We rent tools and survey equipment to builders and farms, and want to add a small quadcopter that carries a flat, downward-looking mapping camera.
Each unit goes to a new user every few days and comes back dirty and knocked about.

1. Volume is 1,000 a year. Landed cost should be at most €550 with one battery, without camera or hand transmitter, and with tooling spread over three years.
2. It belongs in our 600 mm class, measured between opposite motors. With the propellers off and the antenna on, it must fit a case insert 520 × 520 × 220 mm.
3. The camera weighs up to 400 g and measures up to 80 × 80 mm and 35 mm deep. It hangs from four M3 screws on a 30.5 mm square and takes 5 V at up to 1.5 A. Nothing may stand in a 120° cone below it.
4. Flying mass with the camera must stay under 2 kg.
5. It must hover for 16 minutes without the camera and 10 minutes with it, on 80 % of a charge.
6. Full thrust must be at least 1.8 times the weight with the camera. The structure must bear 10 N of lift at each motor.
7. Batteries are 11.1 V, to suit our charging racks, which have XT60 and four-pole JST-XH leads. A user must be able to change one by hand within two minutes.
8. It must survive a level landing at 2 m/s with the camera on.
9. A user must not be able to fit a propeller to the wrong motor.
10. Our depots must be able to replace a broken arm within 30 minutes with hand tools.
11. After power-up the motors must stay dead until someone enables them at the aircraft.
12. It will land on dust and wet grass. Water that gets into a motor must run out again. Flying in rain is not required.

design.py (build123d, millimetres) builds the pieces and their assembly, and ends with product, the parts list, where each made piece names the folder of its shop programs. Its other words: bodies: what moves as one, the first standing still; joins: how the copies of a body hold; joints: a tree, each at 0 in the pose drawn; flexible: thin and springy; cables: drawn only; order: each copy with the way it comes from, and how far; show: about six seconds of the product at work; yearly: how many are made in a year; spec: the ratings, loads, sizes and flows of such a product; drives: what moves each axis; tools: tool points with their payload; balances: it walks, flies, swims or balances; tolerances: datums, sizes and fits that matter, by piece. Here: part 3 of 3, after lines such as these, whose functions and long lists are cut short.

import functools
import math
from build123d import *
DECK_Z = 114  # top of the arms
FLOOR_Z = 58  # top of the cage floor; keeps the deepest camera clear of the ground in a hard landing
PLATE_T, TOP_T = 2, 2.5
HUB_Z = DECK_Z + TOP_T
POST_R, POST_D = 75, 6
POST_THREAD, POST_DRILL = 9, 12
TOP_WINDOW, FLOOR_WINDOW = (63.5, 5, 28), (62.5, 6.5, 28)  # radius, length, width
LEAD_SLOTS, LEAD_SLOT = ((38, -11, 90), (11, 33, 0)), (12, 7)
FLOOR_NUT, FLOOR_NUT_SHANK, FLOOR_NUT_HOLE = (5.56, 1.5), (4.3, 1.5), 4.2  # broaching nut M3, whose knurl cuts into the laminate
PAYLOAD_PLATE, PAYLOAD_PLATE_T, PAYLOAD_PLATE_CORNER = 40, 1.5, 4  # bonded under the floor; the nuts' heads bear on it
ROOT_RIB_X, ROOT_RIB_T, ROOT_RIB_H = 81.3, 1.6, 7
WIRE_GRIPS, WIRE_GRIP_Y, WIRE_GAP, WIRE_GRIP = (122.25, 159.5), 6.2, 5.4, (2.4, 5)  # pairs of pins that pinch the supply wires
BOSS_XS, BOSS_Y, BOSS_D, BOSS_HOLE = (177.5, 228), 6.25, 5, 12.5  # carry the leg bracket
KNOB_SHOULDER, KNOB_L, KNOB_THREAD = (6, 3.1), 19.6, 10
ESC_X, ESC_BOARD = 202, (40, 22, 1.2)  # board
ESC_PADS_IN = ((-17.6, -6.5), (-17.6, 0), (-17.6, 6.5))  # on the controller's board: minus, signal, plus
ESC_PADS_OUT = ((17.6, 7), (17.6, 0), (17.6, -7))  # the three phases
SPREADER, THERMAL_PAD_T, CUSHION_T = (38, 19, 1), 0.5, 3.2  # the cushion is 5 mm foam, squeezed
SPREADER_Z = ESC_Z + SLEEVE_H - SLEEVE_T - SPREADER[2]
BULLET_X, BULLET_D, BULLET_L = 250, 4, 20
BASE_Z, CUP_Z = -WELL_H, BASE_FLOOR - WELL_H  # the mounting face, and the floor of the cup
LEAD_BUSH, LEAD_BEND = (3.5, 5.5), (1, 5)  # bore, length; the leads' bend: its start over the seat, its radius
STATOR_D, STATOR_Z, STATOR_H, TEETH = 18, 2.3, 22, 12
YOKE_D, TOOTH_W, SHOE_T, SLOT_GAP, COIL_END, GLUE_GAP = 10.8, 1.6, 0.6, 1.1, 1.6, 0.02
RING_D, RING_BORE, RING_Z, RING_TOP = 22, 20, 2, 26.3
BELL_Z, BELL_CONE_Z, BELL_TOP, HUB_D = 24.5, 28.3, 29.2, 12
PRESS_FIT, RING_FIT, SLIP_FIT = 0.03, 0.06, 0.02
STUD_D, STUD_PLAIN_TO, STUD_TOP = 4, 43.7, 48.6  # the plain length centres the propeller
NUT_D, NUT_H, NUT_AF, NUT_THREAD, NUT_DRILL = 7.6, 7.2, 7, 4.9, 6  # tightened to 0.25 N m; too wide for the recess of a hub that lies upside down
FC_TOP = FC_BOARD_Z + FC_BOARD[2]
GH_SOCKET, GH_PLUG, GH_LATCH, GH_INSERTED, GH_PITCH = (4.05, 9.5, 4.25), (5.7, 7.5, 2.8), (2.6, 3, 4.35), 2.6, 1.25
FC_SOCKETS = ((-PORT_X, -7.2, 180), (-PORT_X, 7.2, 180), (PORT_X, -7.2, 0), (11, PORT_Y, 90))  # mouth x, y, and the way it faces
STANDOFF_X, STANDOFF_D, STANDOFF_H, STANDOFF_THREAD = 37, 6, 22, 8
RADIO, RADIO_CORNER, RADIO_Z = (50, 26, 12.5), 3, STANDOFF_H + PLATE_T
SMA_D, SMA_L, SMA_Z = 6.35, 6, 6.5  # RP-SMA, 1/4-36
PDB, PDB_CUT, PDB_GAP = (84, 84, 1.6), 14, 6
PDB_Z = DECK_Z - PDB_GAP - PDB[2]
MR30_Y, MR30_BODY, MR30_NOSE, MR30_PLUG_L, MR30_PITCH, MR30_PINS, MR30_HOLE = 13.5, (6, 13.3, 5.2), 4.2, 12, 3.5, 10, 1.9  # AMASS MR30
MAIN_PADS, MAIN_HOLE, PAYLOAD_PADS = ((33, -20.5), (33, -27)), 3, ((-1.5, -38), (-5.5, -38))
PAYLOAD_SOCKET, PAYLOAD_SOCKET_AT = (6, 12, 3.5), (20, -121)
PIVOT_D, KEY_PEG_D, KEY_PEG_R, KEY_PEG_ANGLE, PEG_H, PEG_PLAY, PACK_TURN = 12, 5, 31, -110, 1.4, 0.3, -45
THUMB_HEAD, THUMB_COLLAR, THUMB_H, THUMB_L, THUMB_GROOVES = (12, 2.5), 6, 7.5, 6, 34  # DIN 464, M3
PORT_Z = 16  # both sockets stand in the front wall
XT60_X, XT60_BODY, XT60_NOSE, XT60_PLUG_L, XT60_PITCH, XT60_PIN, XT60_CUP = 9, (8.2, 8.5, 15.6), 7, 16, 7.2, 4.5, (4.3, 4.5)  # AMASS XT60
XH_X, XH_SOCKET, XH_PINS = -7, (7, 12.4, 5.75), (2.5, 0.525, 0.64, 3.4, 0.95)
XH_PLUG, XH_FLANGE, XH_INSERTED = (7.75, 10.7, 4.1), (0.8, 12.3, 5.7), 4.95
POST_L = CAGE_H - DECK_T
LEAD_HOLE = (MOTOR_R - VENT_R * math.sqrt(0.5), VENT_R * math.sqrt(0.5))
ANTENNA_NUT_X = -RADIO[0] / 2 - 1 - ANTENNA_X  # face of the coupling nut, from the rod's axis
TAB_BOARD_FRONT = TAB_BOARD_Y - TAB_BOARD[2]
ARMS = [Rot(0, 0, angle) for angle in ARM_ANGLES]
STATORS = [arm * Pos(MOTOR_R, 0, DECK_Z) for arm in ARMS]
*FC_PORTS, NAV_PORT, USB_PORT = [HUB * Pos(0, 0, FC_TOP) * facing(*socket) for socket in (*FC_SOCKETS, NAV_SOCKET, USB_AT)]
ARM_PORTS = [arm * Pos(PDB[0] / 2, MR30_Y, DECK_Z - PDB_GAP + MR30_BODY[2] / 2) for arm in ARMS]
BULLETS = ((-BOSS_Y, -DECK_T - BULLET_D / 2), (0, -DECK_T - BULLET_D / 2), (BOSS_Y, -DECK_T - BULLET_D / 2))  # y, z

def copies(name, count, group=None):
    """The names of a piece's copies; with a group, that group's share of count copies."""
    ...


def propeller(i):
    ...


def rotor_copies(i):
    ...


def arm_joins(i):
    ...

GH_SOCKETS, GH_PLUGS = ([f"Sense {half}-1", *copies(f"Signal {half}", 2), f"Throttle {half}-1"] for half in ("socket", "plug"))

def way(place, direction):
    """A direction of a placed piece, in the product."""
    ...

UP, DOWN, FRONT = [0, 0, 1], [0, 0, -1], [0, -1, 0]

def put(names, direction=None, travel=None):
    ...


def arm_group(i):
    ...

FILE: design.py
ORDER = [
    *(group for i in range(4) for group in arm_group(i)),
    {"group": "distribution", "steps": [put("Distribution board-1"), put(copies("Arm socket", 4), UP, 8)]},
    {"group": "flight board", "steps": [
        put("Flight board-1"), put([*GH_SOCKETS, "Navigation socket-1", "USB socket-1", "Safety button-1"], UP, 8)]},
    {"group": "flight controller", "steps": [
        put("Case base-1"), put("@flight board", UP, 8), put("Case cover-1", UP, 16), put(copies("Case screw", 4), UP, 16), put(copies("Gel pad", 4), DOWN, 6)]},
    {"group": "deck", "steps": [
        put("Top plate-1"), put(copies("Board spacer", 4), DOWN, 8), put("@distribution", DOWN, 12),
        put(copies("Standoff", 2), UP, 25), put(copies("Lock nut", 2), UP, 15), put(copies("Stack bolt", 4), DOWN, 20),
        put("@flight controller", UP, 25), put(copies("Canopy pad", 4), UP, 5),
        *(put(plug, way(port, (1, 0, 0)), 12) for plug, port in zip(GH_PLUGS, FC_PORTS)),
        put("Shelf-1", UP, 8), put(copies("Shelf screw", 2), UP, 10), put("Radio-1", UP, 8), put("Antenna-1", [-1, 0, 0], 12)]},
    {"group": "tab board", "steps": [put("Tab board-1"), put(["Battery socket-1", "Balance socket-1"], FRONT, 10)]},
    # The board goes over the six tabs, which are soldered on its open front; then cells and board go into the tray as one
    {"group": "cells", "steps": [put("Cell-1"), put("Cell-2", UP, 8), put("Cell-3", UP, 8), put("Cell foam-1", UP, 8), put("@tab board", FRONT, 12)]},
    {"group": "battery", "steps": [put("Battery tray-1"), put(copies("Tray insert", 2), UP, 8), put("@cells", UP, 45), put("Battery hood-1", UP, 48)]},
    put("Cage floor-1"), put("Payload plate-1", DOWN, 6), put(copies("Payload nut", 4), UP, 6), put(copies("Post", 4), UP, 10), put(copies("Post screw", 4), DOWN, 12),
    put("Payload socket-1", UP, 8),
    *(put(f"@arm {i + 1}", UP, 70) for i in range(4)),
    put("@deck", UP, 20), put(copies("Root cap", 4), UP, 12), put(copies("Split washer", 4), UP, 8), put(copies("Knob", 4), UP, 24),
    *(put(f"Arm plug-{k + 1}", way(port, (1, 0, 0)), 8) for k, port in enumerate(ARM_PORTS)),
    # The pack comes in between the right and the far arm, clear of the main leads
    {**put("@battery"), "turn": {"at": [0, 0, FLOOR_Z], "axis": UP, "angle": PACK_TURN}, "path": [[0, 0, PEG_H + 0.1], [120, 120, 0]]},
    put(copies("Battery screw", 2), DOWN, 10), put("Balance plug-1", FRONT, 10), put("Canopy-1", UP, 100),
    put([propeller(i) for i in range(4)], UP, 12), put(copies("Safety washer", 4), UP, 8), put(copies("Propeller nut", 4), UP, 8),
    put("Battery plug-1", FRONT, 12)]


INSULATION = {"black": "#141416", "red": "#d0201c", "yellow": "#e0c020", "green": "#209a3c", "blue": "#2450d8", "brown": "#7a4420"}


def lead(d, colour, points, place=Pos()):
    """A wire through points of the frame; at each it follows the arc through its two neighbours."""
    spots = [(place * Pos(point)).position for point in points]
    steps = [b - a for a, b in zip(spots, spots[1:])]
    ways = [steps[0], *(a / a.length ** 2 + b / b.length ** 2 for a, b in zip(steps, steps[1:])), steps[-1]]
    return {"d": d, "finish": f"{INSULATION[colour]} plastic",
            "through": [["frame", [round(v, 2) for v in spot], [round(v, 3) for v in w.normalized()]] for spot, w in zip(spots, ways)]}


def bend(start, heading, toward, radius, angles):
    """Points of an arc that leaves start along heading."""
    heading, toward = Vector(heading).normalized(), Vector(toward).normalized()
    return [tuple(Vector(start) + (heading * math.sin(a) + toward * (1 - math.cos(a))) * radius) for a in map(math.radians, angles)]


ESC_PAD_Z = SPREADER_Z - THERMAL_PAD_T - ESC_BOARD[2] - 1


def arm_leads(arm):
    """From the distribution board's plug to the speed controller, and from there through the bullets to the windings."""
    leads, plug_x, plug_z = [], PDB[0] / 2 + MR30_PLUG_L, DECK_Z - PDB_GAP + MR30_BODY[2] / 2
    for k, (d, colour), (pad_x, pad_y) in zip((1, 0, -1), ((2, "black"), (1.1, "black"), (2, "red")), ESC_PADS_IN):
        y = MR30_Y + k * MR30_PITCH
        leads.append(lead(d, colour, ((plug_x, y, plug_z), (plug_x + 1, y, plug_z), (POST_R - 6, 12.4 + 2.4 * k, 106), (ROOT_RIB_X + 2, 10 + 2 * k, 104),
                                      *((x, WIRE_GRIP_Y + 1.7 * k, 109) for x in WIRE_GRIPS), (BOSS_XS[0] - 6, 1 + 1.8 * k, 104.6),
                                      (BOSS_XS[0], 1.8 * k, ESC_PAD_Z - 0.5), (ESC_X + pad_x, -pad_y * 0.75, ESC_PAD_Z)), arm))
    for k, colour, (y, z), (pad_x, pad_y) in zip((-1, 0, 1), ("black", "red", "black"), BULLETS, ESC_PADS_OUT):
        z += DECK_Z
        leads.append(lead(1.6, colour, ((ESC_X + pad_x, -pad_y * 0.75, ESC_PAD_Z), (BOSS_XS[1], 2.7 * k, ESC_PAD_Z + 0.9),
                                        (BULLET_X - BULLET_L / 2 - 1, y, z - 0.1), (BULLET_X - BULLET_L / 2, y, z)), arm))
        x_hole, y_hole = LEAD_HOLE[0] + (0.46 if k else -0.92), LEAD_HOLE[1] + 0.8 * k
        turn = bend((x_hole, y_hole, DECK_Z + BASE_Z + LEAD_BEND[0]), DOWN, (-1, 0.16 * k, 0), LEAD_BEND[1], (90, 60, 30, 0))
        leads.append(lead(1.6, colour, ((BULLET_X + BULLET_L / 2, y, z), (BULLET_X + BULLET_L / 2 + 1, y, z), (278, LEAD_HOLE[1] + 1.8 * k, 105.7), *turn,
                                        (x_hole, y_hole, DECK_Z + CUP_Z), (x_hole, y_hole, DECK_Z + STATOR_Z - COIL_END)), arm))
    return leads


def hub_leads():
    plug_z, plug_out = HUB_Z + FC_TOP + GH_SOCKET[2] / 2, GH_PLUG[0] - GH_INSERTED
    (left_x, cells_y, _), (_, radio_y, _), (right_x, power_y, _), (motors_x, back_y, _) = FC_SOCKETS
    xt60_y, leads = TAB_BOARD_FRONT - XT60_BODY[1] - XT60_PLUG_L, []
    for k, colour, (x, y) in zip((-1, 1), ("black", "red"), MAIN_PADS):
        start = (XT60_X, xt60_y, FLOOR_Z + PORT_Z + k * XT60_PITCH / 2)
        loop = bend(start, FRONT, (1, 0, 1.05 + 0.1 * k), 11.3 - 0.2 * k, (0, 5, 45, 90, 135, 165))
        leads.append(lead(3.4, colour, (*loop, (32.6 - 1.4 * k, -47, 94.5 + 2.7 * k), (x + 1 - 0.5 * k, y - 7.5, PDB_Z - 7), (x, y, PDB_Z))))
    xh_y = TAB_BOARD_FRONT - XH_SOCKET[0] + XH_INSERTED - XH_PLUG[0]
    for k, colour in enumerate(("black", "green", "yellow", "red")):
        s = k - 1.5
        xh_z = FLOOR_Z + PORT_Z + XH_PINS[0] * s
        leads.append(lead(1.2, colour, (
            (left_x - plug_out, cells_y + GH_PITCH * s, plug_z), (-37, cells_y - 1.2 + 1.1 * s, plug_z + 0.8 + 0.6 * s), (-51, -9.6 + 0.9 * s, 128 + 0.9 * s),
            (-61.5, -8.4 + 1.25 * s, 123), (-TOP_WINDOW[0] - 0.3, -7.5 + 1.25 * s, DECK_Z + 1), (-65, -6.5 + 1.25 * s, 105), (-67 + 1.1 * s, -11 + 0.7 * s, 83 + s),
            (-56, -19, 78.5 + 1.8 * s), (-45, -38, 83 + 1.8 * s), (-33, -54, 82 + 1.9 * s),
            *bend((XH_X, xh_y, xh_z), FRONT, (-1, 0, 0.15), 8, (100, 50, 5, 0)))))
    radio_z = HUB_Z + RADIO_Z + SMA_Z
    for d, colour, s in ((2.2, "blue", -0.6), (1.2, "black", 1.2)):
        leads.append(lead(d, colour, ((-RADIO[0] / 2, 8.5 + s, radio_z), (-32, 8.5 + s, radio_z + 1), (-49, 8.5 + s, radio_z + 2), (-57.5, 9 + s, 138),
                                      (-50, 8 + s, plug_z + 2), (-37, radio_y + s, plug_z), (left_x - plug_out, radio_y + s, plug_z))))
    socket_z = DECK_Z - PDB_GAP + GH_SOCKET[2]
    for start, heading, (x, y, _) in zip(((right_x + plug_out, power_y, plug_z), (motors_x, back_y + plug_out, plug_z)), ((1, -0.3, 0), (0, 1, 0)), LEAD_SLOTS):
        radius = math.dist(start[:2], (x, y))
        leads.append(lead(2.2, "black", (*bend(start, heading, DOWN, radius, (0, 5, 45)), (x, y, plug_z - radius), (x, y, socket_z))))
    end_x, end_y = PAYLOAD_SOCKET_AT[0], PAYLOAD_SOCKET_AT[1] + PAYLOAD_SOCKET[1] / 2
    for k, colour, (x, y) in zip((1, -1), ("red", "blue"), PAYLOAD_PADS):
        leads.append(lead(1.7, colour, ((x, y, DECK_Z - PDB_GAP + 0.8), (x + 1, -PDB[0] / 2 - 3, 109.5), (4 + k, -58, 107), (9 + k, -73, 101.5),
                                        (12.3 + k, -92, 89), (16 + k, -101, 78), (end_x + k, -104, 66), (end_x + k, end_y + 3, FLOOR_Z + 2),
                                        (end_x + k, end_y, FLOOR_Z + PAYLOAD_SOCKET[2] / 2))))
    return leads


def made(folder, material, finish, *threads):
    return {"folder": folder, "material": material, "finish": finish, **({"threads": list(threads)} if threads else {})}


def bought(name, material, finish, grams, *threads):
    return {"bought": name, "material": material, "finish": finish, "grams": grams, **({"threads": list(threads)} if threads else {})}


def thread(male, d, pitch, start, end):
    return {"male": male, "d": d, "pitch": pitch, "from": list(start), "to": list(end)}


LAMINATE = "phenolic laminate"
NYLON = "PA6-GF30"
CARBON, ANODISED, PALE = "#1b1c20 plastic", "black anodised", "#c9cad4 plastic"
STUD_THREAD = thread(True, STUD_D, 0.7, (0, 0, STUD_TOP), (0, 0, STUD_PLAIN_TO))
STATOR = "brushless motor wound stator 1822, 12 slots, 0.2 mm laminations, 1100 KV, 11.1 V, 10 A continuous, 18 A peak"
BEARING = "ball bearing MR74 ZZ, 4 x 7 x 2.5, shielded"
# Speed under the propeller's load, on a full pack; torques and currents hold in the propeller's wash. Six turns a tooth, in delta
ROTOR_RPM, ROTOR_RATED, ROTOR_PEAK = 8750, 0.08, 0.15


def spin(turns):
    return {f"rotor {i + 1}": 360 * turns * (1 if i % 2 else -1) for i in range(4)}


product = {
    "name": "Quadcopter, 600 mm",
    "yearly": 1000,
    "pieces": {
        "Cage floor": made("cage_floor", LAMINATE, CARBON),
        "Payload plate": made("payload_plate", LAMINATE, CARBON),
        "Top plate": made("top_plate", LAMINATE, CARBON),
        "Leg bracket": made("leg_bracket", LAMINATE, CARBON),
        "Shelf": made("shelf", "ABS", "white plastic"),
        "Arm": made("arm", NYLON, CARBON),
        "Leg": made("leg", NYLON, CARBON),
        "Root cap": made("root_cap", NYLON, CARBON),
        "Propeller CW": made("propeller_cw", NYLON, CARBON),
        "Propeller CCW": made("propeller_ccw", NYLON, CARBON),
        "Canopy": made("canopy", "PC-ABS", CARBON),
        "Case base": made("case_base", "ABS", "black plastic"),
        "Case cover": made("case_cover", "ABS", "black plastic"),
        "Battery tray": made("battery_tray", "PC-ABS V0", PALE),
        "Battery hood": made("battery_hood", "PC-ABS V0", PALE),
        "Post": made("post", "aluminium 6061-T6", "aluminium", thread(False, 4, 0.7, (0, 0, 0), (0, 0, POST_THREAD)),
                     thread(False, 4, 0.7, (0, 0, POST_L), (0, 0, POST_L - POST_THREAD))),
        "Knob": made("knob", "stainless steel 303", "stainless steel", thread(True, 4, 0.7, (0, 0, -KNOB_L), (0, 0, KNOB_THREAD - KNOB_L))),
        "Motor base": made("motor_base", "aluminium 6061-T6", ANODISED),
        "Flux ring": made("flux_ring", "free-cutting steel 11SMnPb30", "black paint"),
        "Bell cap": made("bell_cap", "aluminium 6061-T6", ANODISED),
        "Motor shaft": made("motor_shaft", "stainless steel 420", "stainless steel"),
        "Bearing spacer": made("bearing_spacer", "brass C360", "brass"),
        "Magnet cage": made("magnet_cage", NYLON, CARBON),
        "Propeller adapter": made("prop_adapter", "aluminium 7075-T6", ANODISED, STUD_THREAD),
        "Propeller adapter CCW": made("prop_adapter_ccw", "aluminium 7075-T6", ANODISED, STUD_THREAD),
        "Propeller nut": made("prop_nut", "aluminium 7075-T6", ANODISED, thread(False, STUD_D, 0.7, (0, 0, 0), (0, 0, NUT_THREAD))),
        "Heat spreader": made("heat_spreader", "aluminium 5052-H32", "aluminium"),
        "Speed controller board": made("controller_board", "FR4", "green"),
        "Distribution board": made("distribution_board", "FR4", "black"),
        "Flight board": made("flight_board", "FR4", "black"),
        "Tab board": made("tab_board", "FR4", "green"),
        "Stator core": bought(STATOR, "electrical steel", "#2f6b45 paint", 19),
        "Stator windings": bought(STATOR, "copper", "copper", 8.2),
        "Lead bush": bought("insulating bush, braided glass sleeving 3.5 x 4, 5.5 long", "glass fibre", "black plastic", 0.03),
        "Magnet": bought("neodymium arc magnet N48SH, 22 x 3.2 x 0.8", "neodymium", "nickel", 0.42),
        "Wave washer": {**bought("wave spring washer for bearing preload, 4.1 x 5.7 x 0.1, two waves, 0.55 high, 2 N at 0.3", "spring steel", "stainless steel", 0.01),
                        "flexible": True},
        "Bearing outer ring": bought(BEARING, "bearing steel", "steel", 0.23),
        "Bearing inner ring": bought(BEARING, "bearing steel", "steel", 0.1),
        "E-clip": {"bought": "DIN6799 3.2"},
        # Grub, post, motor and leg screws go in with medium thread locker
        "Grub screw": {"bought": "ISO4026 M2x6", "finish": "blackened steel"},
        "Post screw": {"bought": "ISO7380 M4x8"},
        "Motor screw": {"bought": "ISO7380 M3x8", "finish": "blackened steel"},
        "Leg screw": {"bought": "ISO7380 M3x6"},
        "Shelf screw": {"bought": "ISO7380 M3x8"},
        "Battery screw": bought("knurled thumb screw M3 x 6, with collar, head 12 x 7.5, nylon locking patch", "stainless steel 303", "stainless steel", 3.5,
                                thread(True, 3, 0.5, (0, 0, 0), (0, 0, -THUMB_L))),
        "Payload nut": bought("broaching nut M3 with knurled shank, KF2-M3, for a 4.2 hole in laminate", "zinc steel", "zinc steel", 0.3,
                              thread(False, 3, 0.5, (0, 0, -FLOOR_NUT[1]), (0, 0, FLOOR_NUT_SHANK[1]))),
        "Stack bolt": {"bought": "ISO7380 M3x16"},
        "Lock nut": {"bought": "ISO10511 M3"},
        "Bracket screw": {"bought": "TAPPING 2.2x9.5"},
        "Case screw": {"bought": "TAPPING 2.2x13"},
        "Leg insert": {"bought": "INSERT M3x4"},
        "Tray insert": {"bought": "INSERT M3x4"},
        "Split washer": bought("spring lock washer M6, DIN 127 B, 6.1 x 11.8 x 1.6", "zinc steel", "zinc steel", 0.855),
        "Safety washer": bought("ribbed safety lock washer S4, 4.3 x 7 x 0.5", "spring steel", "blackened steel", 0.09),
        "Board spacer": bought("aluminium round spacer M3 x 6, plain, outside 6", "aluminium", "plain aluminium", 0.33),
        "Standoff": bought("nylon round standoff M3 x 22, female-female", "nylon", "white plastic", 0.6,
                           thread(False, 3, 0.5, (0, 0, 0), (0, 0, STANDOFF_THREAD)),
                           thread(False, 3, 0.5, (0, 0, STANDOFF_H), (0, 0, STANDOFF_H - STANDOFF_THREAD))),
        "Cable tie": {**bought("cable tie 2.5 x 100, nylon, 80 N", "pa66", "black plastic", 0.3), "flexible": True},
        "Thermal pad": bought("self-adhesive thermal pad 38 x 19 x 0.5, 3 W/m K", "silicone", "grey rubber", 0.9),
        "Gel pad": bought("self-adhesive damping gel pad, 9 across x 3", "silicone", "grey rubber", 0.2),
        "Canopy pad": bought("self-adhesive foam pad 4.5 x 10 x 1", "foam", "black rubber", 0.01),
        "Controller cushion": bought("foam pad 38 x 19 x 5", "foam", "black rubber", 0.4),
        "Controller sleeve": {**bought("adhesive-lined heat-shrink sleeve 25 mm, 42 long", "polyolefin", "#3f48d8 plastic", 1), "flexible": True},
        "Bullet connector": bought("bullet connector pair 2 mm, gold plated, 20 A, sleeved", "brass", "black rubber", 0.7),
        "Arm socket": bought("power socket MR30PW, 3 poles, 15 A, keyed", "nylon", "black plastic", 1.6),
        "Arm plug": bought("power plug MR30, 3 poles, 15 A, keyed", "nylon", "black plastic", 1.4),
        "Battery socket": bought("power socket XT60, 60 A, keyed", "nylon", "black plastic", 4),
        "Battery plug": bought("power plug XT60, 60 A, keyed", "nylon", "black plastic", 3.5),
        "Balance socket": bought("board socket JST-XH B4B-XH-A, 4 poles, top entry", "nylon", "white plastic", 0.5),
        "Balance plug": bought("cable plug JST-XH XHP-4, 4 poles", "nylon", "white plastic", 0.4),
        "Signal socket": bought("board socket JST-GH, 5 poles, side entry", "nylon", "grey plastic", 0.2),
        "Signal plug": bought("cable plug JST-GH, 5 poles", "nylon", "grey plastic", 0.2),
        "Sense socket": bought("board socket JST-GH, 4 poles, side entry", "nylon", "grey plastic", 0.17),
        "Sense plug": bought("cable plug JST-GH, 4 poles", "nylon", "grey plastic", 0.17),
        "Throttle socket": bought("board socket JST-GH, 7 poles, side entry", "nylon", "grey plastic", 0.28),
        "Throttle plug": bought("cable plug JST-GH, 7 poles", "nylon", "grey plastic", 0.28),
        "Navigation socket": bought("board socket JST-GH, 6 poles, side entry", "nylon", "grey plastic", 0.25),
        "USB socket": bought("board socket USB Micro-B, side entry", "stainless steel", "stainless steel", 0.25),
        "Payload socket": bought("cable socket JST-RCY, 2 poles, 3 A", "nylon", "black plastic", 0.4),
        "Safety button": bought("push button 6 mm with red lamp, side-acting, for boards, 12 V 50 mA", "nylon", "black plastic", 0.5),
        "Radio": bought("2.4 GHz receiver and telemetry radio in its case, 5 V 0.5 W, RP-SMA", "ABS", "#9b9fb0 plastic", 18,
                        thread(True, SMA_D, 0.706, (-RADIO[0] / 2 - SMA_L, 0, SMA_Z), (-RADIO[0] / 2, 0, SMA_Z))),
        "Antenna": bought("2.4 GHz rod antenna, 2 dBi, RP-SMA elbow", "TPE", "black plastic", 6,
                          thread(False, SMA_D, 0.706, (ANTENNA_NUT_X, 0, 0), (ANTENNA_NUT_X + 1 - SMA_L, 0, 0))),
        "Cell": bought("lithium polymer pouch cell 134975, 3.7 V, 4000 mAh, 25 C, tabs", "aluminium foil", "aluminium", 100),
        "Cell foam": bought("self-adhesive foam pad 40 x 60 x 4", "foam", "black rubber", 1)},
    "bodies": {"frame": ["Cage floor-1"], **{f"rotor {i + 1}": rotor_copies(i) for i in range(4)}},
    # Radio, payload socket and cells stick on double-sided tape: "glue"
    "joins": [*(join for i in range(4) for join in arm_joins(i)),
              ["Canopy-1", "Top plate-1", "snap"], ["Safety button-1", "Flight board-1", "solder"], ["Radio-1", "Shelf-1", "glue"],
              ["Payload socket-1", "Cage floor-1", "glue"], ["Battery hood-1", "Battery tray-1", "glue"],
              *([socket, "Flight board-1", "solder"] for socket in (*GH_SOCKETS, "Navigation socket-1", "USB socket-1")),
              *([plug, socket, "press"] for plug, socket in zip(GH_PLUGS, GH_SOCKETS)),
              *([pad, other, "glue"] for pad in copies("Gel pad", 4) for other in ("Case base-1", "Top plate-1")),
              *([pad, "Top plate-1", "glue"] for pad in copies("Canopy pad", 4)),
              ["Payload plate-1", "Cage floor-1", "glue"],
              *([nut, "Payload plate-1", "press"] for nut in copies("Payload nut", 4)),
              *([insert, "Battery tray-1", "press"] for insert in copies("Tray insert", 2)),
              *([cell, "Tab board-1", "solder"] for cell in copies("Cell", 3)),
              ["Cell-1", "Battery tray-1", "glue"], ["Cell-2", "Cell-1", "glue"], ["Cell-3", "Cell-2", "glue"], ["Cell foam-1", "Cell-3", "glue"],
              ["Battery socket-1", "Tab board-1", "solder"], ["Battery plug-1", "Battery socket-1", "press"],
              ["Balance socket-1", "Tab board-1", "solder"], ["Balance plug-1", "Balance socket-1", "press"]],
    # The motor's torque passes through the flux ring's seat in the bell cap, which stays tight when the motor is hot
    "tolerances": {"Bell cap": {"features": [{"at": [(RING_D - RING_FIT) / 2, 0, (BELL_Z + RING_TOP) / 2], "size": "H7"}]},
                   "Flux ring": {"features": [{"at": [RING_D / 2, 0, (BELL_Z + RING_TOP) / 2], "size": "h6"}]}},
    "joints": [{"name": f"rotor {i + 1}", "type": "hinge", "on": "frame", "moves": f"rotor {i + 1}",
                "at": [round(v, 6) for v in stator.position], "axis": UP} for i, stator in enumerate(STATORS)],
    "drives": [{"joint": f"rotor {n}", "by": [f"Stator core-{n}", f"Flux ring-{n}"], "rated": ROTOR_RATED, "peak": ROTOR_PEAK,
                "speed": 6 * ROTOR_RPM, "brake": False} for n in (1, 2, 3, 4)],
    # The payload is a flat one, up to 35 mm deep, such as a mapping camera that looks down
    "tools": [{"on": "Cage floor-1", "at": [0, 0, FLOOR_Z - PLATE_T - PAYLOAD_PLATE_T], "payload_kg": 0.4}],
    "balances": True,
    # Rail 11.1 V, 58 A at full throttle, where the speed controllers limit: three cells, tab board with 80 A fuse, XT60, 14 AWG leads, distribution board.
    # Nothing in the pack switches in flight: the flight board reads each cell, warns and lands; the charger balances them at the JST-XH socket.
    # Rail 5 V, 2 A: step-down converter on the distribution board; feeds flight board (its own 3.3 V), radio and navigation socket.
    # Rail 5 V, 2 A: a second converter, behind its own fuse, feeds only the payload socket.
    # Motors 1 to 4: MR30 plug, a pair of 0.75 mm2 and a signal wire, 20 A speed controller that is set to draw 14 A at most and gives the winding up to 18 A,
    # three phase leads with 20 A bullets.
    # Throttle signals: flight board, rear JST-GH lead, distribution board, middle pole of each MR30. No brakes, no encoders.
    # Current and voltage sensors: distribution board, right JST-GH lead. Cell voltages: four-wire balance lead, fused in the pack.
    # The JST-GH leads to the distribution board are four (power) and five (throttle) wires in a sleeve, each drawn as one
    # Radio: blue lead (5 V and data) and black return to the flight board.
    # Gyroscope, accelerometer, barometer, compass, log memory and buzzer are on the flight board; USB, behind a TVS array, and a satellite receiver plug into its case.
    # Stop: the safety button's own latch cuts the four throttle lines behind the processor, and is set at power-up; the XT60 plug isolates.
    "cables": [*(wire for arm in ARMS for wire in arm_leads(arm)), *hub_leads()],
    "order": ORDER,
    "show": [{"move": spin(1), "seconds": 2}, {"move": spin(4), "seconds": 2, "steady": True}, {"move": spin(10), "seconds": 2, "steady": True}],
    "spec": {"grams": 1200,
             "volts": 11.1, "run_hours": 0.27,
             "loads": [{"on": f"Motor base-{n}", "newtons": 10, "way": UP} for n in (1, 2, 3, 4)]}}
